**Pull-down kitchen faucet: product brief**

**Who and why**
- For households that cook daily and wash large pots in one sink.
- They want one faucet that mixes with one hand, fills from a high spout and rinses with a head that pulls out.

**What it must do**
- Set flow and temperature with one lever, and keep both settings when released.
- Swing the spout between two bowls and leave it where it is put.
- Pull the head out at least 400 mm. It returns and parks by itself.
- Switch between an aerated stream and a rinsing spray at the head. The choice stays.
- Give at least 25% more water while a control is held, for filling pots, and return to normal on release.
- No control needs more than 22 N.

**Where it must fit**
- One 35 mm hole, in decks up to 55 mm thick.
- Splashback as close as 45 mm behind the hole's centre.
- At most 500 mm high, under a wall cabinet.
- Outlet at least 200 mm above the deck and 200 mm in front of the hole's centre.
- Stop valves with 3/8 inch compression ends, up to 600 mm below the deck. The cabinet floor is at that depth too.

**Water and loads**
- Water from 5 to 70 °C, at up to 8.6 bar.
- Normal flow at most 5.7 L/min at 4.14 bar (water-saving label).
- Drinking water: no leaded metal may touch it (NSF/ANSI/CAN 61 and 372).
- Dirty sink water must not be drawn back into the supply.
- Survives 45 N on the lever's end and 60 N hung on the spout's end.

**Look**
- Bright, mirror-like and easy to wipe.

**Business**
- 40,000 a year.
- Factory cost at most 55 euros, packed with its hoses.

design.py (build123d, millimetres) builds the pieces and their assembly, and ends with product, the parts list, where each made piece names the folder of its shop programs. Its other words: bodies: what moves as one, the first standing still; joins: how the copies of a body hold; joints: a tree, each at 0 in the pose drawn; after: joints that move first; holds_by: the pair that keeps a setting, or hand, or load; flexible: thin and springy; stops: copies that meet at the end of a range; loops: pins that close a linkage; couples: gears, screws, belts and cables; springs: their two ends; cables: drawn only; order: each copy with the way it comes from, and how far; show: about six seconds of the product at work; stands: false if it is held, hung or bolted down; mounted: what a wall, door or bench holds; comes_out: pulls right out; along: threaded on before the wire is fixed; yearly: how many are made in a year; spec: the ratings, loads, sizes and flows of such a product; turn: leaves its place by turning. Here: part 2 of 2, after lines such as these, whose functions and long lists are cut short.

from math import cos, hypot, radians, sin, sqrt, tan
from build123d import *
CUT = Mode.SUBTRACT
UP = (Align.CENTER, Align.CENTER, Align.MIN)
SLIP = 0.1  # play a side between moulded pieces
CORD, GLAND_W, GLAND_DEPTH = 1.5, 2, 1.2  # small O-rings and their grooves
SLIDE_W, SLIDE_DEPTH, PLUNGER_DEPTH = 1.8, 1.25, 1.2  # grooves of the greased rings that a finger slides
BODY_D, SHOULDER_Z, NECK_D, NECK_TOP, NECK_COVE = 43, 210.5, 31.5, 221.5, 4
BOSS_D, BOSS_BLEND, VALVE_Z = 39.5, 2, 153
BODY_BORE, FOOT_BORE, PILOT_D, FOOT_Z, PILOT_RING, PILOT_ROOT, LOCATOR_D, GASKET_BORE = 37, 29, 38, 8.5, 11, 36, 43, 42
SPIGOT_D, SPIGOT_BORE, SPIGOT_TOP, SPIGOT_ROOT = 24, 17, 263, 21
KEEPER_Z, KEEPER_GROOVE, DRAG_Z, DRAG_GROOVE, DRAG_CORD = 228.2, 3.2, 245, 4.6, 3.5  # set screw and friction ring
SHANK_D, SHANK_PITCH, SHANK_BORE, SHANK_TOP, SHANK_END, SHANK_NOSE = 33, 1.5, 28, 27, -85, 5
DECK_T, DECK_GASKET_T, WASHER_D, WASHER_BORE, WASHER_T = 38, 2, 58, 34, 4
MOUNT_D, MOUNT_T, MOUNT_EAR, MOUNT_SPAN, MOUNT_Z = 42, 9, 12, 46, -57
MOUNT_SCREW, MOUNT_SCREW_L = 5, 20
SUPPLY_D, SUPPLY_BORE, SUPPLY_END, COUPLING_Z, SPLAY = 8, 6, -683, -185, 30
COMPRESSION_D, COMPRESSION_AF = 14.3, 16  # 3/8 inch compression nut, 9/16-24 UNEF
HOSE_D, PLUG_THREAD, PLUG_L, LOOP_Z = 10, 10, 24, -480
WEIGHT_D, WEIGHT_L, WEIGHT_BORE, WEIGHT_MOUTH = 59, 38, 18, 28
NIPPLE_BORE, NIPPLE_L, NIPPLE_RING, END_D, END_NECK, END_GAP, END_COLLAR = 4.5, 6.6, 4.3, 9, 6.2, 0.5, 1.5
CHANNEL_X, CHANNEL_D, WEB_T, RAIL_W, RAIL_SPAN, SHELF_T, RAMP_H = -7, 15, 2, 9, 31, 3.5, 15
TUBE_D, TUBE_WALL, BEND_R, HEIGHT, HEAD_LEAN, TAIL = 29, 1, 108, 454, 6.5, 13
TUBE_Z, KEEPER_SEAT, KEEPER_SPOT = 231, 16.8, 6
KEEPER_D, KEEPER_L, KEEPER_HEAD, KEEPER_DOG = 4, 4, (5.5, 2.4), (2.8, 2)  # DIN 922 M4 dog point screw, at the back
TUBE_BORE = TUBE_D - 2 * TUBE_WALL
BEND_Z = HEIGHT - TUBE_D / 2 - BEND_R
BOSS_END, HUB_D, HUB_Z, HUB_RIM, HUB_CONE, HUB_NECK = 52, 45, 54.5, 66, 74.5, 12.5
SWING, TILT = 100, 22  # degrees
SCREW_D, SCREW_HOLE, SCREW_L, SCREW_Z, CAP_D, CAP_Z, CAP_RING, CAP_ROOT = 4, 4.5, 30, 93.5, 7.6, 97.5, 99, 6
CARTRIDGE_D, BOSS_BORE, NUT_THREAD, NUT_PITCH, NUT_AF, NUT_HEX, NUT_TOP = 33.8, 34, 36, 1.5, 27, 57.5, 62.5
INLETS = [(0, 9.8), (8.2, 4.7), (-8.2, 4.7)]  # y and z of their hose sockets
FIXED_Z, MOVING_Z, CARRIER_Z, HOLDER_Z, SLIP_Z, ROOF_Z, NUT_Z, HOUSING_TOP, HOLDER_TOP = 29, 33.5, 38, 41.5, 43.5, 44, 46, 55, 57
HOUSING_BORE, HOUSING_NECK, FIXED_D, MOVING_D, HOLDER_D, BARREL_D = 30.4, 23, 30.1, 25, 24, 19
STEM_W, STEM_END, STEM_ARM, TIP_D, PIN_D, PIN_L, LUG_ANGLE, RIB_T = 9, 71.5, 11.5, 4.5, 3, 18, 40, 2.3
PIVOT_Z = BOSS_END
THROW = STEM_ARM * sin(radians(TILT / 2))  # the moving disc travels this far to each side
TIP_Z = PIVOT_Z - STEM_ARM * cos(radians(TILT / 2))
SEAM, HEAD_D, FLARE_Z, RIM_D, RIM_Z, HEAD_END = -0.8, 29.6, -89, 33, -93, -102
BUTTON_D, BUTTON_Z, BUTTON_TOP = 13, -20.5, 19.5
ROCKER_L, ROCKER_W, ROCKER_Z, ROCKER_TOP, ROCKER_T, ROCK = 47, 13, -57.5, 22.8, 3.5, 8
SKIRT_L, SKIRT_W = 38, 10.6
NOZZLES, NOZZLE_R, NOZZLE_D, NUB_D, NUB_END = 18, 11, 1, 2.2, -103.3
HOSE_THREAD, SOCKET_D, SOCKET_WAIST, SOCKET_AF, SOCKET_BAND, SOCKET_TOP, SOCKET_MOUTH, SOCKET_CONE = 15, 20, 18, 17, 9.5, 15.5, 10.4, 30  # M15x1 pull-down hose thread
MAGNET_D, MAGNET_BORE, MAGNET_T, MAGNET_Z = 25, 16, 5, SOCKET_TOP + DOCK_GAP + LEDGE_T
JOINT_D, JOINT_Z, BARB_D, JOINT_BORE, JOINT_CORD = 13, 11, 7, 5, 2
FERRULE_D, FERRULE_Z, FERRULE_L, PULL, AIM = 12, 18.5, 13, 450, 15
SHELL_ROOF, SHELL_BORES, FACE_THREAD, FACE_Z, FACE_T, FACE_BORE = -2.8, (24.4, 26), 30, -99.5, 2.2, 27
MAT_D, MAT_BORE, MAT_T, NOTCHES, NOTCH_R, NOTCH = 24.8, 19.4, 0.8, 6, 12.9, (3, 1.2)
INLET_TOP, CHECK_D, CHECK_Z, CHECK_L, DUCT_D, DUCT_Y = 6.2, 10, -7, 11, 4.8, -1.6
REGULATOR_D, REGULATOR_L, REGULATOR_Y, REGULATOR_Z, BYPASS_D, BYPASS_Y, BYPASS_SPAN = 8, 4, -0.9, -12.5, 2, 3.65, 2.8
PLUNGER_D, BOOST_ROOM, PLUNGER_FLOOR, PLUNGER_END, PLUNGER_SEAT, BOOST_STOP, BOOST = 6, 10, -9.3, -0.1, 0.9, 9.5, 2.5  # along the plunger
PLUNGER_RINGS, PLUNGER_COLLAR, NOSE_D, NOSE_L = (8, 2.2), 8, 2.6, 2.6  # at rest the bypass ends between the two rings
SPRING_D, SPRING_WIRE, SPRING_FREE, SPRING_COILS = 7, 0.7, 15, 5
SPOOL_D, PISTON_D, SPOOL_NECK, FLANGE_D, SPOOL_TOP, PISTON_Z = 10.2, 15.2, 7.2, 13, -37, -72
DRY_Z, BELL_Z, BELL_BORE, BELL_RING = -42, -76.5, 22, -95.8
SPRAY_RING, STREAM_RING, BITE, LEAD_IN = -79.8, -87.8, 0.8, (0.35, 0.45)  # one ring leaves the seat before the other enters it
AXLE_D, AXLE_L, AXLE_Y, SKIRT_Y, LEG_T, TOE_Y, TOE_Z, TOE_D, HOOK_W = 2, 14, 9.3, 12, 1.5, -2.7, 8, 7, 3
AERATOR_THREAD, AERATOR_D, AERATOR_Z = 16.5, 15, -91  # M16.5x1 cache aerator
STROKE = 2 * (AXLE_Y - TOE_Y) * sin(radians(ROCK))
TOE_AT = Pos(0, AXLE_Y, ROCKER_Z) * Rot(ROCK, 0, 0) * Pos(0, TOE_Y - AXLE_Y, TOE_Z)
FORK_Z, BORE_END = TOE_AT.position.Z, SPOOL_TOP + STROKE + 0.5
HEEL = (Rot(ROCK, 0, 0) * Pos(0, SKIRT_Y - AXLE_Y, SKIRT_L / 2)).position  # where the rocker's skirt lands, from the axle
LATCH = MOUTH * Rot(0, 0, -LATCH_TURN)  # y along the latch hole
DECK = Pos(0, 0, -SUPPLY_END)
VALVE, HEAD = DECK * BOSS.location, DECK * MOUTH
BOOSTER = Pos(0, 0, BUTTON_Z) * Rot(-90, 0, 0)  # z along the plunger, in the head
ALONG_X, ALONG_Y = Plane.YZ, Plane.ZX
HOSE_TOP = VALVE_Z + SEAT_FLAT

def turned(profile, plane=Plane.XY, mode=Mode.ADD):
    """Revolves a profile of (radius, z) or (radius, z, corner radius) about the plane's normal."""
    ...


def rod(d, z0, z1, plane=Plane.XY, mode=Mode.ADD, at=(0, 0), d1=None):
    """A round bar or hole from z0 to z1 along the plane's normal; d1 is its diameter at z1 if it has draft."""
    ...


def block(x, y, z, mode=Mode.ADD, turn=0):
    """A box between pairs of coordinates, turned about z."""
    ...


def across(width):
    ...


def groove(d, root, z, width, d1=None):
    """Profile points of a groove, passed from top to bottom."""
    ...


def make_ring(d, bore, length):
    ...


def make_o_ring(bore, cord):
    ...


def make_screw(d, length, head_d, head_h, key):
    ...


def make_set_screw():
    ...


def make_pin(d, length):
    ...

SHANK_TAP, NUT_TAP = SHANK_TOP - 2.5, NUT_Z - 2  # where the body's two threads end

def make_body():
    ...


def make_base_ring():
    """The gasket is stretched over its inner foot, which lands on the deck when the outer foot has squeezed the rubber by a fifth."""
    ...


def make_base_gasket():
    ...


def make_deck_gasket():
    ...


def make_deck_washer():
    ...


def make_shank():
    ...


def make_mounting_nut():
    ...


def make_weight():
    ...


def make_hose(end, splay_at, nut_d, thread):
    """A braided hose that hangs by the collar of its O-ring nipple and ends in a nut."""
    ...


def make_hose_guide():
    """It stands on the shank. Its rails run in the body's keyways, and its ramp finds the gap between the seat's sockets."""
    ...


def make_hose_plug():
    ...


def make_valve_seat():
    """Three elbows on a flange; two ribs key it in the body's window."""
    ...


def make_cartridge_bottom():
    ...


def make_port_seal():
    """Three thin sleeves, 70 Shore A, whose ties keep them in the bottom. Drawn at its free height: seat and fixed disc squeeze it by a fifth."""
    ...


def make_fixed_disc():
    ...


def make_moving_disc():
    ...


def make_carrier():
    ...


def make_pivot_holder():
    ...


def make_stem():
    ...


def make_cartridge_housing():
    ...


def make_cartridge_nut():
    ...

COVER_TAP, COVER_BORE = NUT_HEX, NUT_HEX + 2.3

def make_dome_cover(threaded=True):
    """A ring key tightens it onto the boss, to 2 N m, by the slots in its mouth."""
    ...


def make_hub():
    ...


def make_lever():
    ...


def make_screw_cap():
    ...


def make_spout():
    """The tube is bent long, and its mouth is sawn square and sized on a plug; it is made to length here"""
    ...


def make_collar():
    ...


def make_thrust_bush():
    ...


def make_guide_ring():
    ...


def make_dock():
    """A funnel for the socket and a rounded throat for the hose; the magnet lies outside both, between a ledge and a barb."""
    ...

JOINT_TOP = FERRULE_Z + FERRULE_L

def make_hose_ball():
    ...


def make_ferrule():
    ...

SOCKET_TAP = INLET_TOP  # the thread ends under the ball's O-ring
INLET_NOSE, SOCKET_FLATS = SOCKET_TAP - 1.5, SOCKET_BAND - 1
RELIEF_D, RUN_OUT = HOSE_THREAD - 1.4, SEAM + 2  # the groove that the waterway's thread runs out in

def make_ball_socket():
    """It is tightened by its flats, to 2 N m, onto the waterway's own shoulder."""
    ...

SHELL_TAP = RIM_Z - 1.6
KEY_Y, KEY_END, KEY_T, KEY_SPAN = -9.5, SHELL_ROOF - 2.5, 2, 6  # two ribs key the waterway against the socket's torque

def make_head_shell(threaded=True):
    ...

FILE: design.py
SPOOL_ROOM = [(SPOOL_D / 2 - 0.03, BORE_END), (SPOOL_D / 2 + 0.045, DRY_Z + 1), (SPOOL_D / 2 + 0.6, DRY_Z), (PISTON_D / 2 - 0.24, DRY_Z), (PISTON_D / 2 + 0.07, BELL_Z),
              (BELL_BORE / 2 - 0.15, BELL_Z - 8), (BELL_BORE / 2, BELL_RING), (MAT_D / 2 - 0.6, FACE_Z + MAT_T), (MAT_D / 2 + 0.05, FACE_Z + MAT_T), (MAT_D / 2 + 0.1, FACE_Z)]

BOOST_BORE = [(BOOST_ROOM / 2, PLUNGER_FLOOR), (BOOST_ROOM / 2, PLUNGER_FLOOR + 2), (BOOST_ROOM / 2 - 0.1, PLUNGER_SEAT), (PLUNGER_D / 2 + LEAD_IN[0], PLUNGER_SEAT),
              (PLUNGER_D / 2 + 0.045, PLUNGER_SEAT + LEAD_IN[1]), (PLUNGER_D / 2 - 0.03, BOOST_STOP)]
LUG_W, LUG_TOP, AXLE_SEAT, GRIP = 6.8, 11.4, AXLE_D + SLIP, 0.06
LUG_L, LUG_ROOT = 6, 3  # the axle's lugs run on into the tube's full wall


def make_inlet_room():
    """The seats of check valve and regulator, the duct under the regulator and the bypass beside it: two holes, small enough for an O-ring to cross."""
    with BuildPart() as room:
        turned([(0, INLET_TOP), (CHECK_D / 2 + 0.1, INLET_TOP), ((CHECK_D - GRIP) / 2, CHECK_Z + 3), ((CHECK_D - GRIP) / 2, CHECK_Z), (0, CHECK_Z)])
        turned([(0, CHECK_Z), (REGULATOR_D / 2 + 0.02, CHECK_Z), ((REGULATOR_D - GRIP) / 2, REGULATOR_Z + 3), ((REGULATOR_D - GRIP) / 2, REGULATOR_Z), (0, REGULATOR_Z)],
               Plane((0, REGULATOR_Y, 0)))
        with BuildSketch(Plane.XY.offset(REGULATOR_Z)):
            RectangleRounded(BYPASS_SPAN + BYPASS_D, BYPASS_Y + BYPASS_D / 2, BYPASS_D / 2, align=(Align.CENTER, Align.MIN))
        extrude(amount=CHECK_Z - REGULATOR_Z, taper=-0.5)
        for x in across(BYPASS_SPAN):
            rod(BYPASS_D - 0.04, REGULATOR_Z, BUTTON_Z, at=(x, BYPASS_Y), d1=BYPASS_D - 0.15)
        rod(DUCT_D + 0.1, REGULATOR_Z, BUTTON_Z, at=(0, DUCT_Y), d1=DUCT_D - 0.1)
    return room.part


def make_spool_room():
    with BuildPart() as room:
        turned([(0, BORE_END), *SPOOL_ROOM, (0, FACE_Z)])
        rod(DUCT_D + 0.1, BORE_END, BUTTON_Z, at=(0, DUCT_Y), d1=DUCT_D - 0.15)
    return room.part


def make_waterway(threaded=True):
    tube, bell, land, duct = PISTON_D / 2 + 2, SHELL_BORES[1] / 2 - 0.4, FACE_BORE - 2 * SLIP, DUCT_D / 2 + 2
    rooms = make_inlet_room(), make_spool_room()
    with BuildPart() as way:
        turned([(0, INLET_TOP), (HOSE_THREAD / 2 - 0.7, INLET_TOP), (HOSE_THREAD / 2 - 0.65, INLET_NOSE + 0.6), (HOSE_THREAD / 2, INLET_NOSE),
                (HOSE_THREAD / 2, SEAM), (SOCKET_WAIST / 2, SEAM), (SOCKET_WAIST / 2, SHELL_ROOF), (SHELL_BORES[0] / 2 - 0.3, SHELL_ROOF),
                (SHELL_BORES[0] / 2 - 0.3, KEY_END + 0.5), (CHECK_D / 2 + 2, KEY_END), (CHECK_D / 2 + 2, REGULATOR_Z - 2), (duct - 0.5, REGULATOR_Z - 4), (duct - 0.5, SPOOL_TOP + 6),
                (SPOOL_D / 2 + 2, SPOOL_TOP + 5.5), (SPOOL_D / 2 + 2, DRY_Z + 3), (tube, DRY_Z + 2), (tube, BELL_Z - 0.8), (bell, BELL_Z - 8), (bell, RIM_Z + 1.3),
                (land / 2, RIM_Z + 0.3), *groove(land, FACE_BORE - 2 * GLAND_DEPTH, BELL_RING, GLAND_W), (land / 2, FACE_Z + 0.4), (land / 2 - 0.25, FACE_Z), (0, FACE_Z)])
        with BuildSketch(Plane.XY.offset(BORE_END)):
            SlotCenterPoint((0, DUCT_Y / 2), (0, 0), 2 * duct)
        extrude(amount=BUTTON_Z - BORE_END)
        for end in (PLUNGER_FLOOR, BOOST_STOP):
            rod(BOOST_ROOM + 3.4, 0, end, Plane(BOOSTER), d1=BOOST_ROOM + 3)
        rod(3.6, 0, AXLE_Y + HEEL.Y, ALONG_Y, at=(ROCKER_Z + HEEL.Z, 0), d1=3.2)  # a post and a flat stop the rocker
        block(across(HEAD_D), (AXLE_Y + HEEL.Y, HEAD_D), (BELL_Z - 0.8, ROCKER_Z), CUT)
        block(across(HEAD_D), (AXLE_Y - 1.9, HEAD_D), (ROCKER_Z - 3.5, ROCKER_Z + 4), CUT)
        with BuildSketch(ALONG_Y), Locations((ROCKER_Z - LUG_ROOT / 2, 0)):
            Rectangle(LUG_L + LUG_ROOT, LUG_W + 0.3)
        extrude(amount=LUG_TOP, taper=1)
        for room in rooms:
            add(room, mode=CUT)
        turned([(0, PLUNGER_FLOOR), *BOOST_BORE, (0, BOOST_STOP)], Plane(BOOSTER), CUT)
        with BuildSketch(ALONG_Y):  # openings for the rocker's legs and hook
            with Locations((ROCKER_Z + TOE_Z, 0)):
                Rectangle(TOE_D + STROKE + 0.3, SKIRT_W + 0.4)
            with Locations((ROCKER_Z + 0.5, 0)):
                Rectangle(8, HOOK_W + 0.4)
        extrude(amount=LUG_TOP + 1, taper=-1, mode=CUT)
        rod(AXLE_SEAT, *across(HEAD_D), ALONG_X, CUT, (AXLE_Y, ROCKER_Z))
        for x in across(KEY_SPAN):
            block((x - KEY_T / 2 - SLIP, x + KEY_T / 2 + SLIP), (-HEAD_D, KEY_Y + 0.2), (KEY_END, SHELL_ROOF), CUT)
        if threaded:
            turned(groove(HOSE_THREAD + 1, RELIEF_D, (SEAM + RUN_OUT) / 2, RUN_OUT - SEAM), mode=CUT)
    return way.part


TOP_RING, SPOOL_PORT = SPOOL_TOP - 2.2, (SPRAY_RING + STREAM_RING) / 2
SPOOL_BORE = [(2.7, SPOOL_TOP), (2.25, SPOOL_PORT - 2.1)]


def make_spool():
    land, root, neck, piston, fork = SPOOL_D - 3 * SLIP, SPOOL_D - 2 * SLIDE_DEPTH, SPOOL_NECK / 2, PISTON_D - 3 * SLIP, TOE_D + 2 * SLIP
    lip = root + 1.7  # where the water passes a ring, its wall still stands above the middle of the cord
    with BuildPart() as spool:
        turned([(land / 2, SPOOL_TOP), *groove(land, root, TOP_RING, SLIDE_W), (land / 2, TOP_RING - 2), (neck, TOP_RING - 2.5),
                (neck, FORK_Z + fork / 2 + 1.5), (FLANGE_D / 2, FORK_Z + fork / 2 + 1.5), *groove(FLANGE_D, SPOOL_NECK, FORK_Z, fork),
                (FLANGE_D / 2, FORK_Z - fork / 2 - 1.5), (neck, FORK_Z - fork / 2 - 1.5),
                (neck, PISTON_Z + 2), (piston / 2, PISTON_Z + 2), *groove(piston, PISTON_D - 2 * SLIDE_DEPTH, PISTON_Z, SLIDE_W), (piston / 2, PISTON_Z - 2), (neck, PISTON_Z - 2),
                (neck, SPRAY_RING + 2.5), (land / 2, SPRAY_RING + 2), *groove(land, root, SPRAY_RING, SLIDE_W, lip), (lip / 2, SPRAY_RING - 1.4), (neck, SPRAY_RING - 2.2),
                (neck, STREAM_RING + 2.2), (lip / 2, STREAM_RING + 1.4), *groove(lip, root, STREAM_RING, SLIDE_W, land), (land / 2, STREAM_RING - 2),
                (0, STREAM_RING - 2), (0, SPOOL_BORE[1][1]), *SPOOL_BORE[::-1]])
        with BuildSketch(ALONG_Y), Locations((SPOOL_PORT, 0)):
            RectangleRounded(3.8, 4.2, 0.8)
        extrude(amount=SPOOL_D, both=True, mode=CUT)
    return spool.part


SEAT_HIGH, SEAT_LOW = SPRAY_RING + BITE, STREAM_RING + STROKE - BITE
SEAT_TOP = SEAT_HIGH + LEAD_IN[1]
FACE_ROOM = [(SPOOL_D / 2 + LEAD_IN[0], SEAT_TOP), (SPOOL_D / 2 - 0.01, SEAT_HIGH), (SPOOL_D / 2 + 0.045, SEAT_LOW), (SPOOL_D / 2 + 0.045 + LEAD_IN[0], SEAT_LOW - LEAD_IN[1]),
             (AERATOR_D / 2 - 0.7, SEAT_LOW - 0.8), (AERATOR_D / 2 - 0.65, AERATOR_Z), (AERATOR_THREAD / 2 - 0.6, AERATOR_Z), (AERATOR_THREAD / 2 - 0.5, FACE_Z - FACE_T)]
AERATOR_TAP, FACE_THREAD_TOP = FACE_Z + 4, SHELL_TAP - 1.5


def make_key_notches():
    """A ring key screws the spray face in and out by these."""
    with BuildPart() as notches:
        for k in range(NOTCHES):
            block((NOTCH_R, FACE_THREAD / 2 + 1), across(NOTCH[0]), (FACE_Z - FACE_T, FACE_Z - FACE_T + NOTCH[1]), turn=(k + 0.5) * 360 / NOTCHES)
    return notches.part


def make_spray_face(threaded=True):
    r, bore, low, tube, notches = FACE_THREAD / 2, FACE_BORE / 2, FACE_Z - FACE_T, SPOOL_D / 2 + 1.8, make_key_notches()
    with BuildPart() as face:
        turned([*FACE_ROOM, (r, low), (r - 0.06 * (not threaded), FACE_THREAD_TOP), (r - 0.6, FACE_THREAD_TOP + 0.6), (r - 0.6, BELL_RING + 1.8),
                (bore + 0.25, BELL_RING + 1.8), (bore + 0.03, BELL_RING + 1), (bore - 0.02, FACE_Z), (AERATOR_THREAD / 2 + 1.4, FACE_Z), (AERATOR_THREAD / 2 + 1.3, AERATOR_TAP + 1),
                (AERATOR_THREAD / 2 + 0.9, AERATOR_Z + 3.5), (tube + 0.1, SEAT_LOW + 1.8), (tube, SEAT_TOP)])
        with Locations((0, 0, low)), PolarLocations(NOZZLE_R, NOZZLES):
            Cylinder(NUB_D / 2, FACE_T, align=UP, mode=CUT)
        add(notches, mode=CUT)
        if threaded:
            rod(AERATOR_THREAD, low, AERATOR_TAP, mode=CUT)
    return face.part


def make_nozzle_mat():
    """Soft nubs that a thumb rubs free of lime."""
    with BuildPart() as mat:
        rod(MAT_D, FACE_Z, FACE_Z + MAT_T)
        rod(MAT_BORE, FACE_Z, FACE_Z + MAT_T, mode=CUT)
        with Locations((0, 0, NUB_END)), PolarLocations(NOZZLE_R, NOZZLES):
            Cone(NUB_D / 2 - 0.05, NUB_D / 2 + 0.05, FACE_Z - NUB_END, align=UP)
            Cone(NOZZLE_D / 2, NOZZLE_D / 2 + 0.1, FACE_Z + MAT_T - NUB_END, align=UP, mode=CUT)
    return mat.part


def make_aerator():
    low = FACE_Z - FACE_T
    with BuildPart() as aerator:
        turned([(0, low), (AERATOR_THREAD / 2, low), (AERATOR_THREAD / 2, AERATOR_TAP - 1.5), (AERATOR_D / 2, AERATOR_TAP - 1.5), (AERATOR_D / 2, AERATOR_Z),
                (AERATOR_D / 2 - 1.5, AERATOR_Z), (AERATOR_D / 2 - 1.5, low + 1.5), (0, low + 1.5)])
        with Locations((0, 0, low)), PolarLocations(4, 6):
            Cylinder(1.6, 2, align=UP, mode=CUT)
        rod(3.2, low, low + 2, mode=CUT)
    return aerator.part


def make_rocker_hollow():
    with BuildPart() as hollow:
        with BuildSketch(ALONG_Y.offset(TOE_Y - AXLE_Y - 2)):
            SlotOverall(SKIRT_L - 2 * LEG_T + 0.2, SKIRT_W - 2 * LEG_T + 0.2)
        extrude(amount=ROCKER_TOP - TOE_Y, taper=0.55)
    return hollow.part

def make_rocker():
    """In its middle position, about its axle."""
    top, skirt, toe, hollow = ROCKER_TOP - AXLE_Y, SKIRT_Y - AXLE_Y, TOE_Y - AXLE_Y, make_rocker_hollow()
    with BuildPart() as rocker:
        with BuildSketch(ALONG_Y.offset(top - ROCKER_T)):
            SlotOverall(ROCKER_L, ROCKER_W)
        extrude(amount=ROCKER_T, taper=2)
        fillet(rocker.edges().group_by(Axis.Y)[-1], 1.5)
        with BuildSketch(ALONG_Y.offset(skirt)):
            SlotOverall(SKIRT_L, SKIRT_W)
        extrude(amount=top - ROCKER_T - skirt, taper=-0.6)
        with BuildSketch(ALONG_X.offset(SKIRT_W / 2), ALONG_X.offset(LEG_T + 0.1 - SKIRT_W / 2)):  # legs, with saddles for the axle
            with Locations((toe, TOE_Z)):
                Circle(TOE_D / 2)
            Polygon((toe, TOE_Z - 2.5), (toe + 7.5, TOE_Z - 2.5), (-1.2, TOE_Z - 3.3), (-1.2, -3), (skirt, -3), (skirt, TOE_Z + 3.7), (toe + 9.5, TOE_Z + 2.2),
                    (toe, TOE_Z + 2.2), align=None)
            SlotCenterPoint((-1, 0), (0, 0), AXLE_SEAT, mode=CUT)
            split(bisect_by=Plane.YZ.offset(toe - 0.6))
        extrude(amount=-LEG_T - 0.1)
        add(hollow, mode=CUT)
        with BuildSketch(ALONG_Y.offset(-2)), Locations((-1.45, 0)):  # the hook that snaps under the axle
            Rectangle(2.2, HOOK_W)
        extrude(amount=top + 0.5, taper=-0.6)
        with BuildSketch(ALONG_X):
            Circle(AXLE_SEAT / 2)
            Polygon((-2.1, -1.2), (-1, -0.1), (-2.1, -0.1), align=None)
        extrude(amount=HOOK_W / 2 + 0.5, both=True, mode=CUT)
    return rocker.part


PLUNGER_LAND, PLUNGER_ROOT, PLUNGER_LIP = PLUNGER_D - 2 * SLIP, PLUNGER_D - 2 * PLUNGER_DEPTH, PLUNGER_D - 0.8

PLUNGER_WAIST = (PLUNGER_RINGS[0] + PLUNGER_RINGS[1]) / 2, PLUNGER_RINGS[0] - PLUNGER_RINGS[1] - SLIDE_W - 1.2  # middle and width
PLUNGER = [(NOSE_D / 2 - 0.3, BOOST_STOP + NOSE_L), (NOSE_D / 2, BOOST_STOP + NOSE_L - 0.3), (NOSE_D / 2, BOOST_STOP), (PLUNGER_LAND / 2, BOOST_STOP)]
SPRING_POST, POST_END = SPRING_D - 2 * SPRING_WIRE - 0.4, PLUNGER_END - 1


def make_plunger():
    """Pressed, its inner ring leaves the bore and opens the bypass. Both rings have one size, so the supply doesn't push it."""
    land, root, lip = PLUNGER_LAND, PLUNGER_ROOT, PLUNGER_LIP
    with BuildPart() as plunger:
        turned([(0, PLUNGER[0][1]), *PLUNGER, *groove(land, root, PLUNGER_RINGS[0], SLIDE_W), *groove(land, root, *PLUNGER_WAIST, lip),
                *groove(lip, root, PLUNGER_RINGS[1], SLIDE_W, land), (land / 2, PLUNGER_SEAT), (PLUNGER_COLLAR / 2, PLUNGER_SEAT), (PLUNGER_COLLAR / 2, PLUNGER_END),
                (SPRING_POST / 2, PLUNGER_END), (SPRING_POST / 2, POST_END), (0, POST_END)])
    return plunger.part


PLUG_END, ANVIL_D, ANVIL_TOP = PLUNGER_FLOOR - 1.2, 3, POST_END - BOOST


def make_boost_cap():
    """Its post ends the plunger's stroke, and backs the plunger while the button is pressed on."""
    r, cup = BOOST_ROOM / 2, SPRING_D / 2 + 0.3
    with BuildPart() as cap:
        turned([(0, PLUG_END), (r + 0.8, PLUG_END), (r + 0.8, PLUNGER_FLOOR), (r, PLUNGER_FLOOR), (r, PLUNGER_FLOOR + 1.6), (r - 0.3, PLUNGER_FLOOR + 2),
                (cup + 0.05, PLUNGER_FLOOR + 2), (cup, PLUNGER_FLOOR), (ANVIL_D / 2, PLUNGER_FLOOR, 0.5), (ANVIL_D / 2 - 0.1, ANVIL_TOP), (0, ANVIL_TOP)])
    return cap.part


BUTTON_Y = BOOST_STOP + BOOST + 0.3  # pressed, its skirt stays clear of the waterway


def make_button():
    r, hole, hub = BUTTON_D / 2, NOSE_D / 2 - 0.02, NOSE_D / 2 + 1.1
    with BuildPart() as button:
        turned([(0, BUTTON_TOP + 0.3), (r - 0.15, BUTTON_TOP - 0.2, 1.6), (r, BUTTON_Y), (r - 1.2, BUTTON_Y), (r - 1.4, BUTTON_TOP - 1.8), (hub + 0.1, BUTTON_TOP - 1.6),
                (hub, BOOST_STOP), (hole, BOOST_STOP), (hole, BOOST_STOP + NOSE_L), (hole - 0.06, BUTTON_TOP - 1.6), (0, BUTTON_TOP - 1.6)])
    return button.part


COLD, HOT, MIXED = (DECK * Pos(z, -y, HOSE_TOP) * Rot(0, 0, turn) for (y, z), turn in zip(INLETS, (0, -90, 90)))
COUPLING = MIXED * Pos(SPLAY, 0, COUPLING_Z - HOSE_TOP)
WEIGHT_AT = DECK * Pos(COUPLING.position.X, COUPLING.position.Y, LOOP_Z)

if __name__ == "__main__":
    supply_hose = make_hose(SUPPLY_END - HOSE_TOP, LOOP_Z - HOSE_TOP, COMPRESSION_AF, COMPRESSION_D)
    mixed_hose = make_hose(COUPLING_Z - HOSE_TOP, SHANK_END - 15 - HOSE_TOP, FERRULE_D + 1, PLUG_THREAD)
    mount_screw = make_screw(MOUNT_SCREW, MOUNT_SCREW_L, 8.5, 5, 4)
    inlet_ring, spool_ring, plunger_ring = make_o_ring(5.5, CORD), make_o_ring(7.5, CORD), make_o_ring(3.5, CORD)
    washer_z = -DECK_T - DECK_GASKET_T - WASHER_T
    assembly = Compound(children=[
        DECK * make_body(),  # Body-1
        DECK * make_base_ring(),  # Base ring-1
        DECK * Pos(0, 0, PILOT_RING) * make_o_ring(PILOT_ROOT, CORD),  # Base seal-1
        DECK * make_base_gasket(),  # Base gasket-1
        DECK * make_shank(),  # Shank-1
        DECK * Pos(0, 0, -DECK_T - DECK_GASKET_T) * make_deck_gasket(),  # Deck gasket-1
        DECK * Pos(0, 0, washer_z) * make_deck_washer(),  # Deck washer-1
        DECK * Pos(0, 0, MOUNT_Z) * make_mounting_nut(),  # Mounting nut-1
        *[DECK * Pos(x, 0, washer_z - MOUNT_SCREW_L) * Rot(180, 0, 0) * mount_screw for x in across(MOUNT_SPAN)],  # Mounting screw
        VALVE * make_valve_seat(),  # Valve seat-1
        DECK * make_hose_guide(),  # Hose guide-1
        *[place * supply_hose for place in (COLD, HOT)],  # Supply hose
        MIXED * mixed_hose,  # Mixed water hose-1
        *[place * Pos(0, 0, NIPPLE_RING) * inlet_ring for place in (COLD, HOT, MIXED)],  # Hose seal
        COUPLING * make_hose_plug(),  # Hose plug-1
        WEIGHT_AT * Rot(0, 90, 0) * make_weight(),  # Hose weight-1
        VALVE * make_cartridge_bottom(),  # Cartridge bottom-1
        VALVE * make_port_seal(),  # Port seal-1
        VALVE * make_fixed_disc(),  # Fixed disc-1
        VALVE * Pos(-THROW, 0, 0) * make_moving_disc(),  # Moving disc-1
        VALVE * Pos(-THROW, 0, 0) * make_carrier(),  # Carrier-1
        VALVE * make_pivot_holder(),  # Pivot holder-1
        VALVE * Pos(0, 0, SLIP_Z) * make_ring(HOLDER_D, BARREL_D + 2 * SLIP, ROOF_Z - SLIP_Z),  # Slip washer-1
        VALVE * make_stem(),  # Stem-1
        VALVE * Pos(0, PIN_L / 2, PIVOT_Z) * Rot(90, 0, 0) * make_pin(PIN_D, PIN_L),  # Stem pin-1
        VALVE * make_cartridge_housing(),  # Cartridge housing-1
        VALVE * make_cartridge_nut(),  # Cartridge nut-1
        VALVE * make_dome_cover(),  # Dome cover-1
        VALVE * make_hub(),  # Hub-1
        VALVE * make_lever(),  # Lever-1
        VALVE * Pos(0, 0, SCREW_Z) * make_screw(SCREW_D, SCREW_L, 7, 4, 3),  # Handle screw-1
        VALVE * make_screw_cap(),  # Screw cap-1
        VALVE * Pos(0, 0, CAP_RING) * make_o_ring(CAP_ROOT, 1),  # Cap ring-1
        DECK * make_thrust_bush(),  # Thrust bush-1
        DECK * make_guide_ring(),  # Guide ring-1
        DECK * Pos(0, 0, DRAG_Z) * make_o_ring(SPIGOT_ROOT, DRAG_CORD),  # Friction ring-1
        DECK * make_spout(),  # Spout-1
        DECK * make_collar(),  # Collar-1
        DECK * Pos(0, KEEPER_SEAT, KEEPER_Z) * Rot(-90, 0, 0) * make_set_screw(),  # Set screw-1
        DECK * LATCH * make_dock(),  # Dock-1
        HEAD * Pos(0, 0, MAGNET_Z) * make_ring(MAGNET_D, MAGNET_BORE, MAGNET_T),  # Magnet-1
        HEAD * make_hose_ball(),  # Hose ball-1
        HEAD * make_ferrule(),  # Ferrule-1
        HEAD * make_ball_socket(),  # Ball socket-1
        HEAD * Pos(0, 0, INLET_TOP + 0.85) * make_o_ring(HOSE_THREAD - 1 - 2 * JOINT_CORD, JOINT_CORD),  # Ball seal-1
        HEAD * make_head_shell(),  # Head shell-1
        HEAD * make_waterway(),  # Waterway-1
        HEAD * Pos(0, 0, CHECK_Z) * make_ring(CHECK_D, JOINT_BORE, CHECK_L),  # Check valve-1
        HEAD * Pos(0, REGULATOR_Y, REGULATOR_Z) * make_ring(REGULATOR_D, REGULATOR_D - 2.4, REGULATOR_L),  # Flow regulator-1
        HEAD * make_spool(),  # Spool-1
        *[HEAD * Pos(0, 0, z) * spool_ring for z in (TOP_RING, SPRAY_RING, STREAM_RING)],  # Spool seal
        HEAD * Pos(0, 0, PISTON_Z) * make_o_ring(12.5, CORD),  # Piston seal-1
        HEAD * make_spray_face(),  # Spray face-1
        HEAD * Pos(0, 0, BELL_RING) * make_o_ring(24.5, CORD),  # Face seal-1
        HEAD * make_nozzle_mat(),  # Nozzle mat-1
        HEAD * make_aerator(),  # Aerator-1
        HEAD * Pos(0, AXLE_Y, ROCKER_Z) * Rot(ROCK, 0, 0) * make_rocker(),  # Rocker-1
        HEAD * Pos(-AXLE_L / 2, AXLE_Y, ROCKER_Z) * Rot(0, 90, 0) * make_pin(AXLE_D, AXLE_L),  # Rocker pin-1
        HEAD * BOOSTER * make_plunger(),  # Plunger-1
        *[HEAD * BOOSTER * Pos(0, 0, z) * plunger_ring for z in PLUNGER_RINGS],  # Plunger seal
        HEAD * BOOSTER * make_boost_cap(),  # Boost cap-1
        HEAD * BOOSTER * Pos(0, 0, PLUNGER_FLOOR) * make_ring(SPRING_D, SPRING_D - 2 * SPRING_WIRE, PLUNGER_END - PLUNGER_FLOOR),  # Boost spring-1
        HEAD * BOOSTER * make_button(),  # Boost button-1
    ])


def spot(frame, x=0, y=0, z=0):
    return list((frame * Pos(x, y, z)).position)


def way(frame, x=0, y=0, z=0):
    return list((frame * Pos(x, y, z)).position - frame.position)


def made(name, material, finish, *threads):
    return {name: {"folder": name.lower().replace(" ", "_"), "material": material, "finish": finish, **({"threads": list(threads)} if threads else {})}}


def thread(male, d, pitch, z0, z1):
    return {"male": male, "d": d, "pitch": pitch, "from": [0, 0, z0], "to": [0, 0, z1]}


def o_ring(name, size):
    return {name: {"bought": f"ORING {size}", "material": "rubber EPDM", **GREASED}}


def put(*copies, to=None, travel=40, **more):
    """One step of the assembly for each copy; to: the side that they come from."""
    return [{"put": [copy], **({"from": to, "travel": travel} if to else {}), **more} for copy in copies]


def group(name, *steps):
    return [{"group": name, "steps": sum(steps, [])}]


X, Y, Z, BACK, DOWN = [1, 0, 0], [0, 1, 0], [0, 0, 1], [-1, 0, 0], [0, 0, -1]
HEAD_UP, HEAD_DOWN, HEAD_Y = way(HEAD, z=1), way(HEAD, z=-1), way(HEAD, y=1)
BRASS, ACETAL, PPS, NYLON, EPDM = "brass CW617N", "acetal (POM)", "PPS-GF40", "PA6-GF30", "rubber EPDM"  # this leaded brass is for dry pieces only
GREASED = {"lubricant": "silicone grease for drinking water"}  # the seals, the discs, the carrier and the hose ball are greased as they go in
HOSES = "Supply hose-1", "Supply hose-2", "Mixed water hose-1"
IN_CHANNEL = CHANNEL_X + (CHANNEL_D - HOSE_D) / 2 - 0.5
HOSE_RISE = [(IN_CHANNEL, SHANK_END), (IN_CHANNEL, SHANK_TOP), (IN_CHANNEL, VALVE_Z), ((HOSE_D - SPIGOT_BORE) / 2 + 1, NECK_TOP)]
ARCH = [DECK * Pos(0, -BEND_R, BEND_Z) * Rot(angle, 0, 0) for angle in range(0, 151, 30)]

product = {
    "name": "Pull-down kitchen faucet",
    "yearly": 40000,
    "pieces": {
        **made("Body", "brass CC754S", "chrome", thread(False, SHANK_D, SHANK_PITCH, FOOT_Z, SHANK_TAP),
               {"male": False, "d": NUT_THREAD, "pitch": NUT_PITCH, "from": [BOSS_END, 0, VALVE_Z], "to": [NUT_TAP, 0, VALVE_Z]}),
        **made("Base ring", "zinc", "chrome"),
        **made("Base gasket", EPDM, "dark grey rubber"),
        **made("Shank", BRASS, "brass", thread(True, SHANK_D, SHANK_PITCH, SHANK_END, SHANK_TOP - SHANK_NOSE)),
        **made("Deck gasket", EPDM, "black rubber"),
        **made("Deck washer", "stainless steel 304", "stainless steel"),
        **made("Mounting nut", BRASS, "brass", thread(False, SHANK_D, SHANK_PITCH, 0, MOUNT_T)),
        **made("Valve seat", PPS, "black plastic"),
        **made("Hose guide", PPS, "black plastic"),
        **made("Hose weight", "cast iron", "black paint"),
        **made("Cartridge bottom", PPS, "#2c5aa0 plastic"),
        **made("Port seal", EPDM, "black rubber"),
        **made("Carrier", NYLON, "white plastic"),
        **made("Pivot holder", PPS, "black plastic"),
        **made("Stem", "sintered stainless steel", "stainless steel"),
        **made("Cartridge housing", PPS, "#2c5aa0 plastic"),
        **made("Cartridge nut", "brass C360", "brass", thread(True, NUT_THREAD, NUT_PITCH, NUT_Z, NUT_HEX)),
        **made("Dome cover", "zinc", "chrome", thread(False, NUT_THREAD, NUT_PITCH, BOSS_END, COVER_TAP)),
        **made("Hub", "zinc", "chrome"),
        **made("Lever", BRASS, "chrome"),
        **made("Screw cap", "ABS", "chrome"),
        **made("Thrust bush", ACETAL, "white plastic"),
        **made("Guide ring", ACETAL, "white plastic"),
        **made("Spout", "brass C260", "chrome"),
        **made("Collar", BRASS, "chrome", {"male": False, "d": KEEPER_D, "pitch": 0.7, "from": [0, KEEPER_SEAT, KEEPER_Z], "to": [0, TUBE_BORE / 2, KEEPER_Z]}),
        **made("Dock", ACETAL, "black plastic"),
        **made("Hose ball", "phosphor bronze", "bronze"),
        **made("Ball socket", "stainless steel 430", "stainless steel", thread(False, HOSE_THREAD, 1, SEAM, SOCKET_TAP)),
        **made("Head shell", "ABS", "chrome", thread(False, FACE_THREAD, 1, HEAD_END, SHELL_TAP)),
        **made("Waterway", PPS, "black plastic", thread(True, HOSE_THREAD, 1, RUN_OUT, INLET_NOSE)),
        **made("Spool", ACETAL, "white plastic"),
        **made("Spray face", ACETAL, "grey plastic", thread(True, FACE_THREAD, 1, FACE_Z - FACE_T, FACE_THREAD_TOP)),
        **made("Nozzle mat", "silicone", "grey rubber"),
        **made("Rocker", "ABS", "chrome"),
        **made("Plunger", "stainless steel 303", "stainless steel"),
        **made("Boost cap", PPS, "black plastic"),
        **made("Boost spring", "stainless steel 304", "stainless steel"),
        **made("Boost button", "ABS", "chrome"),
        "Mounting screw": {"bought": f"ISO4762 M{MOUNT_SCREW}x{MOUNT_SCREW_L}", "material": "stainless steel 304"},
        "Handle screw": {"bought": f"ISO4762 M{SCREW_D}x{SCREW_L}", "material": "stainless steel 304"},
        "Set screw": {"bought": "DIN 922 M4x4 pan head screw with dog point", "material": "stainless steel 304", "finish": "stainless steel", "grams": 1,
                      "threads": [thread(True, KEEPER_D, 0.7, -KEEPER_L, 0)]},
        "Slip washer": {"bought": "PTFE thrust washer 19.2 x 24 x 0.5", "material": "PTFE", "finish": "white plastic", "grams": 0.2},
        "Stem pin": {"bought": f"ISO2338 {PIN_D}x{PIN_L}", "material": "stainless steel 304"},
        "Rocker pin": {"bought": f"ISO2338 {AXLE_D}x{AXLE_L}", "material": "stainless steel 304"},
        **o_ring("Hose seal", "5.5x1.5"), **o_ring("Friction ring", "21x3.5"), **o_ring("Ball seal", "10x2"), **o_ring("Spool seal", "7.5x1.5"),
        **o_ring("Piston seal", "12.5x1.5"), **o_ring("Face seal", "24.5x1.5"), **o_ring("Plunger seal", "3.5x1.5"), **o_ring("Base seal", "36x1.5"),
        "Cap ring": {"bought": "ORING 6x1", "material": EPDM},
        "Fixed disc": {"bought": "lapped alumina valve disc, three ports", "material": "ceramic", "finish": "white plastic", "grams": 8, **GREASED},
        "Moving disc": {"bought": "lapped alumina valve disc, mixing chamber", "material": "ceramic", "finish": "white plastic", "grams": 8, **GREASED},
        "Magnet": {"bought": "neodymium ring magnet N42, nickel and epoxy coated, 25 x 16 x 5", "material": "neodymium", "finish": "black paint", "grams": 11},

        "Supply hose": {"bought": "braided PEX faucet hose DN6 16 bar, lead-free 8 mm push-in nipple to 3/8 inch compression", "material": "PEX", "finish": "dark grey plastic",
                        "grams": 70, "flexible": True},
        "Mixed water hose": {"bought": "braided PEX faucet hose DN6 16 bar, lead-free 8 mm push-in nipple to M10x1", "material": "PEX", "finish": "dark grey plastic", "grams": 35,
                             "flexible": True, "threads": [{"male": False, "d": PLUG_THREAD, "pitch": 1, "from": [SPLAY, 0, COUPLING_Z - HOSE_TOP], "to": [SPLAY, 0, COUPLING_Z - HOSE_TOP + 9]}]},
        "Hose plug": {"bought": "lead-free pull-down hose end M10x1 with seal and check valve", "material": "brass", "finish": "brass", "grams": 14,
                      "threads": [thread(True, PLUG_THREAD, 1, 0, 7)]},
        "Ferrule": {"bought": "crimp ferrule for 10 mm hose, not magnetic", "material": "stainless steel 304", "finish": "stainless steel", "grams": 4},
        "Flow regulator": {"bought": "pressure-compensating flow regulator insert 8 mm, 4.2 L/min (4.5 at most)", "material": ACETAL, "finish": "green plastic", "grams": 0.3},
        "Check valve": {"bought": "insert check valve 10 mm with O-ring and screen", "material": ACETAL, "finish": "white plastic", "grams": 1},
        "Aerator": {"bought": "cache aerator M16.5x1 with washer", "material": ACETAL, "finish": "light grey plastic", "grams": 2,
                    "threads": [thread(True, AERATOR_THREAD, 1, FACE_Z - FACE_T, AERATOR_TAP - 1.5)]},
    },

    "bodies": {
        "frame": ["Body-1"],
        "holder": ["Pivot holder-1", "Stem pin-1", "Slip washer-1"],
        "handle": ["Stem-1", "Hub-1", "Lever-1", "Handle screw-1", "Screw cap-1", "Cap ring-1"],
        "disc": ["Carrier-1", "Moving disc-1"],
        "spout": ["Spout-1", "Collar-1", "Set screw-1", "Thrust bush-1", "Dock-1", "Magnet-1"],
        "hose end": ["Hose ball-1", "Ferrule-1"],
        "head": ["Head shell-1", "Waterway-1", "Ball socket-1", "Ball seal-1", "Check valve-1", "Flow regulator-1", "Spray face-1", "Face seal-1", "Nozzle mat-1",
                 "Aerator-1", "Boost spring-1", "Boost cap-1"],
        "spool": ["Spool-1", "Spool seal-1", "Spool seal-2", "Spool seal-3", "Piston seal-1"],
        "rocker": ["Rocker-1", "Rocker pin-1"],
        "button": ["Plunger-1", "Plunger seal-1", "Plunger seal-2", "Boost button-1"],
        "weight": ["Hose weight-1"],
    },
    "joins": [
        ["Collar-1", "Spout-1", "solder"],  # silver brazed by torch before plating
        ["Cartridge bottom-1", "Cartridge housing-1", "snap"], ["Guide ring-1", "Body-1", "snap"], ["Dock-1", "Spout-1", "snap"], ["Magnet-1", "Dock-1", "snap"],
        ["Rocker-1", "Rocker pin-1", "snap"],  # the pin is free to turn in the rocker too
        ["Cap ring-1", "Lever-1", "press"],  # the squeezed O-ring's friction holds the cap
        ["Check valve-1", "Waterway-1", "press"],  # it grips by its own O-ring, and the water presses it onto a shoulder
        ["Flow regulator-1", "Waterway-1", "press"],  # likewise on a shoulder
        ["Ferrule-1", "Hose ball-1", "crimp"],  # the hose is crimped between the two
        ["Boost button-1", "Plunger-1", "press"],  # on a knurl
        ["Boost cap-1", "Waterway-1", "weld"],  # ultrasonic; its shear joint is drawn as welded
        ["Shank-1", "Body-1", "glue"], ["Set screw-1", "Collar-1", "glue"],  # thread lock
    ],
    "joints": [  # the squeezed port seals press discs, carrier and holder together: that friction keeps flow and heat
        {"name": "heat", "type": "hinge", "on": "frame", "moves": "holder", "at": spot(VALVE, z=PIVOT_Z), "axis": X, "range": [0, SWING],
         "holds_by": ["Moving disc-1", "Fixed disc-1"]},
        {"name": "flow", "type": "hinge", "on": "holder", "moves": "handle", "at": spot(VALVE, z=PIVOT_Z), "axis": Y, "range": [0, TILT],
         "holds_by": ["Carrier-1", "Pivot holder-1"]},
        {"name": "disc", "type": "slide", "on": "holder", "moves": "disc", "at": spot(VALVE, z=HOLDER_Z), "axis": Z, "holds_by": ["Moving disc-1", "Fixed disc-1"]},
        {"name": "swivel", "type": "hinge", "on": "frame", "moves": "spout", "at": spot(DECK, z=DRAG_Z), "axis": Z, "holds_by": ["Friction ring-1", "Spout-1"]},
        # Out of its dock the head goes any way on its hose, which never comes out and ends the pull when its loop is used up
        {"name": "pull", "type": "slide", "on": "spout", "moves": "hose end", "at": spot(HEAD), "axis": HEAD_DOWN, "range": [0, PULL], "comes_out": True,
         "holds_by": ["Magnet-1", "Ball socket-1"]},
        {"name": "aim", "type": "ball", "on": "hose end", "moves": "head", "at": spot(HEAD, z=JOINT_Z), "axis": HEAD_UP,
         "range": {"tilt": [-AIM, AIM], "lean": [-AIM, AIM], "turn": [-180, 180]}, "after": {"pull": 60}, "holds_by": ["Ball seal-1", "Hose ball-1"]},
        {"name": "spray", "type": "hinge", "on": "head", "moves": "rocker", "at": spot(HEAD, 0, AXLE_Y, ROCKER_Z), "axis": BACK, "range": [0, 2 * ROCK],
         "holds_by": ["Piston seal-1", "Waterway-1"]},
        {"name": "spool", "type": "slide", "on": "head", "moves": "spool", "at": spot(HEAD, z=PISTON_Z), "axis": HEAD_UP},
        {"name": "boost", "type": "slide", "on": "head", "moves": "button", "at": spot(HEAD, z=BUTTON_Z), "axis": way(HEAD, y=-1), "range": [0, BOOST]},
        # The weight is threaded on the hose and rides at the bottom of its loop
        {"name": "loop", "type": "cord", "on": "frame", "moves": "weight", "at": spot(COUPLING, z=-PLUG_L), "axis": DOWN},
    ],
    "loops": [
        {"between": ["disc", "handle"], "type": "slot", "at": spot(VALVE, -THROW, 0, TIP_Z), "axis": Y, "along": X},
        {"between": ["spool", "rocker"], "type": "slot", "at": spot(HEAD * TOE_AT), "axis": X, "along": HEAD_Y},
    ],
    "couples": [{"follows": "loop", "drive": "pull", "ratio": -0.5, "cable": True}],
    "stops": [
        *[{"joint": "heat", "at": at, "between": ["Pivot holder-1", "Cartridge housing-1"]} for at in (0, SWING)],
        *[{"joint": "flow", "at": at, "between": ["Stem-1", "Pivot holder-1"]} for at in (0, TILT)],
        {"joint": "pull", "at": 0, "between": ["Head shell-1", "Dock-1"]},
        *[{"joint": "spray", "at": at, "between": ["Rocker-1", "Waterway-1"]} for at in (0, 2 * ROCK)],
        {"joint": "boost", "at": 0, "between": ["Plunger-1", "Waterway-1"]}, {"joint": "boost", "at": BOOST, "between": ["Plunger-1", "Boost cap-1"]},
    ],
    "springs": [{"copy": "Boost spring-1", "from": ["head", spot(HEAD * BOOSTER, z=PLUNGER_FLOOR)], "to": ["button", spot(HEAD * BOOSTER, z=PLUNGER_END)]}],
    "cables": [{"name": "pull-down hose", "d": HOSE_D, "finish": "black rubber", "through": [
        ["frame", spot(COUPLING, z=-PLUG_L), DOWN], *[["weight", spot(WEIGHT_AT, x), BACK] for x in (WEIGHT_L / 2, 0, -WEIGHT_L / 2)],
        *[["frame", spot(DECK, x, 0, z), Z] for x, z in HOSE_RISE], *[["spout", spot(place, y=BEND_R), way(place, z=1)] for place in ARCH], ["hose end", spot(HEAD, z=JOINT_TOP), HEAD_DOWN]]}],
    "order": [  # shank, base ring, gaskets, washer and nut pass over the hoses; plug and hose are threaded through from the spout's mouth
        *put("Body-1"), *put("Valve seat-1", to=X, travel=60),
        *group("cartridge", put("Pivot holder-1"), put("Slip washer-1", "Stem-1", to=X), put("Stem pin-1", to=Y, travel=25), put("Cartridge housing-1", to=X),
               put("Carrier-1", "Moving disc-1", "Fixed disc-1", "Port seal-1", "Cartridge bottom-1", to=BACK)),
        *put("@cartridge", "Cartridge nut-1", to=X, travel=50),
        *group("hoses", put("Hose guide-1"), *[put(hose, to=[x / hypot(x, y), -y / hypot(x, y), 0], travel=20) for hose, (y, x) in zip(HOSES, INLETS)],
               put("Hose seal-1", "Hose seal-2", "Hose seal-3", to=Z, travel=20)),
        *put("@hoses", to=DOWN, travel=170),
        *put("Shank-1", "Base seal-1", "Base ring-1", "Base gasket-1", "Deck gasket-1", "Deck washer-1", "Mounting nut-1", to=DOWN, travel=110),
        *put("Mounting screw-1", "Mounting screw-2", to=DOWN), *put("Dome cover-1", "Hub-1", "Lever-1", "Handle screw-1", to=X, travel=50),
        *group("cap", put("Screw cap-1"), put("Cap ring-1", to=BACK)), *put("@cap", to=X),
        *put("Thrust bush-1", "Friction ring-1", "Guide ring-1", to=Z, travel=50),
        *group("spout", put("Spout-1"), put("Collar-1", to=DOWN), group("dock", put("Dock-1"), put("Magnet-1", to=HEAD_UP)), put("@dock", to=HEAD_DOWN)),
        *put("@spout", to=Z, travel=50), *put("Set screw-1", to=Y),
        *group("head", put("Waterway-1"), put("Flow regulator-1", "Check valve-1", to=HEAD_UP), put("Face seal-1", to=HEAD_DOWN),
               group("spool", put("Spool-1"), put("Spool seal-1", to=HEAD_UP), put("Piston seal-1", "Spool seal-2", "Spool seal-3", to=HEAD_DOWN)), put("@spool", to=HEAD_DOWN, travel=70),
               group("plunger", put("Plunger-1"), put("Plunger seal-2", "Plunger seal-1", to=HEAD_Y)),
               put("@plunger", "Boost spring-1", "Boost cap-1", to=way(HEAD, y=-1)), put("Rocker pin-1", to=X), put("Head shell-1", to=HEAD_UP, travel=115),
               group("face", put("Spray face-1"), put("Nozzle mat-1", to=HEAD_UP)), put("@face", "Aerator-1", to=HEAD_DOWN), put("Rocker-1", "Boost button-1", to=HEAD_Y),
               group("hose end", put("Ball socket-1"), put("Hose ball-1", "Ball seal-1", to=HEAD_DOWN), put("Ferrule-1", to=HEAD_UP)), put("@hose end", to=HEAD_UP)),
        *put("@head", to=HEAD_DOWN), *put("Hose weight-1", to=BACK), *put("Hose plug-1", to=DOWN),
    ],
    "show": [
        {"move": {"flow": TILT}, "seconds": 0.7}, {"move": {"heat": 70}, "seconds": 0.8}, {"move": {"swivel": -35}, "seconds": 0.8},
        {"move": {"pull": 130}, "seconds": 1}, {"move": {"spray": 2 * ROCK, "boost": BOOST, "aim.tilt": AIM}, "seconds": 0.6},
        {"move": {"spray": 0, "boost": 0, "aim.tilt": 0}, "seconds": 0.5}, {"move": {"pull": 0}, "seconds": 0.8},
        {"move": {"swivel": 0, "heat": 0, "flow": 0}, "seconds": 1},
    ],
    "stands": False,
    "mounted": ["Base ring-1", "Base gasket-1", "Deck gasket-1"],  # the mounting screws clamp the deck between these; the deck is left out
    "spec": {
        "celsius": [5, 70],
        "mates": [["Shank-1", "M33x1.5"], ["Waterway-1", "M15x1"]],
        "loads": [{"joint": "flow", "newtons": 45}, {"joint": "heat", "newtons": 45}, {"on": "Spout-1", "newtons": 60, "way": DOWN, "at": spot(HEAD)},
                  {"in": "Valve seat-1", "bar": 8.6}, {"in": "Waterway-1", "bar": 8.6}],
        "work": [{"drive": "flow", "by": "hand", "out": "disc", "travel": 2 * THROW, "newtons": 60}, {"drive": "spray", "by": "finger", "out": "spool", "travel": STROKE, "newtons": 15}],
        "flows": [  # one path, which the pull-down hose joins from the valve to the head
            *[{"of": "water", "bar": 8.6, "in": spot(supply, z=-10), "out": spot(MIXED, z=-10), "open": {"flow": TILT, "heat": heat}, "shut": {"flow": 0, "heat": heat}, "bore": 2}
              for supply, heat in ((COLD, 0), (HOT, SWING))],
            {"of": "water", "bar": 8.6, "in": spot(HEAD, z=FERRULE_Z), "out": spot(HEAD, z=AERATOR_TAP), "open": {"spray": 0}, "shut": {"spray": 2 * ROCK}},
        ],
    },
}
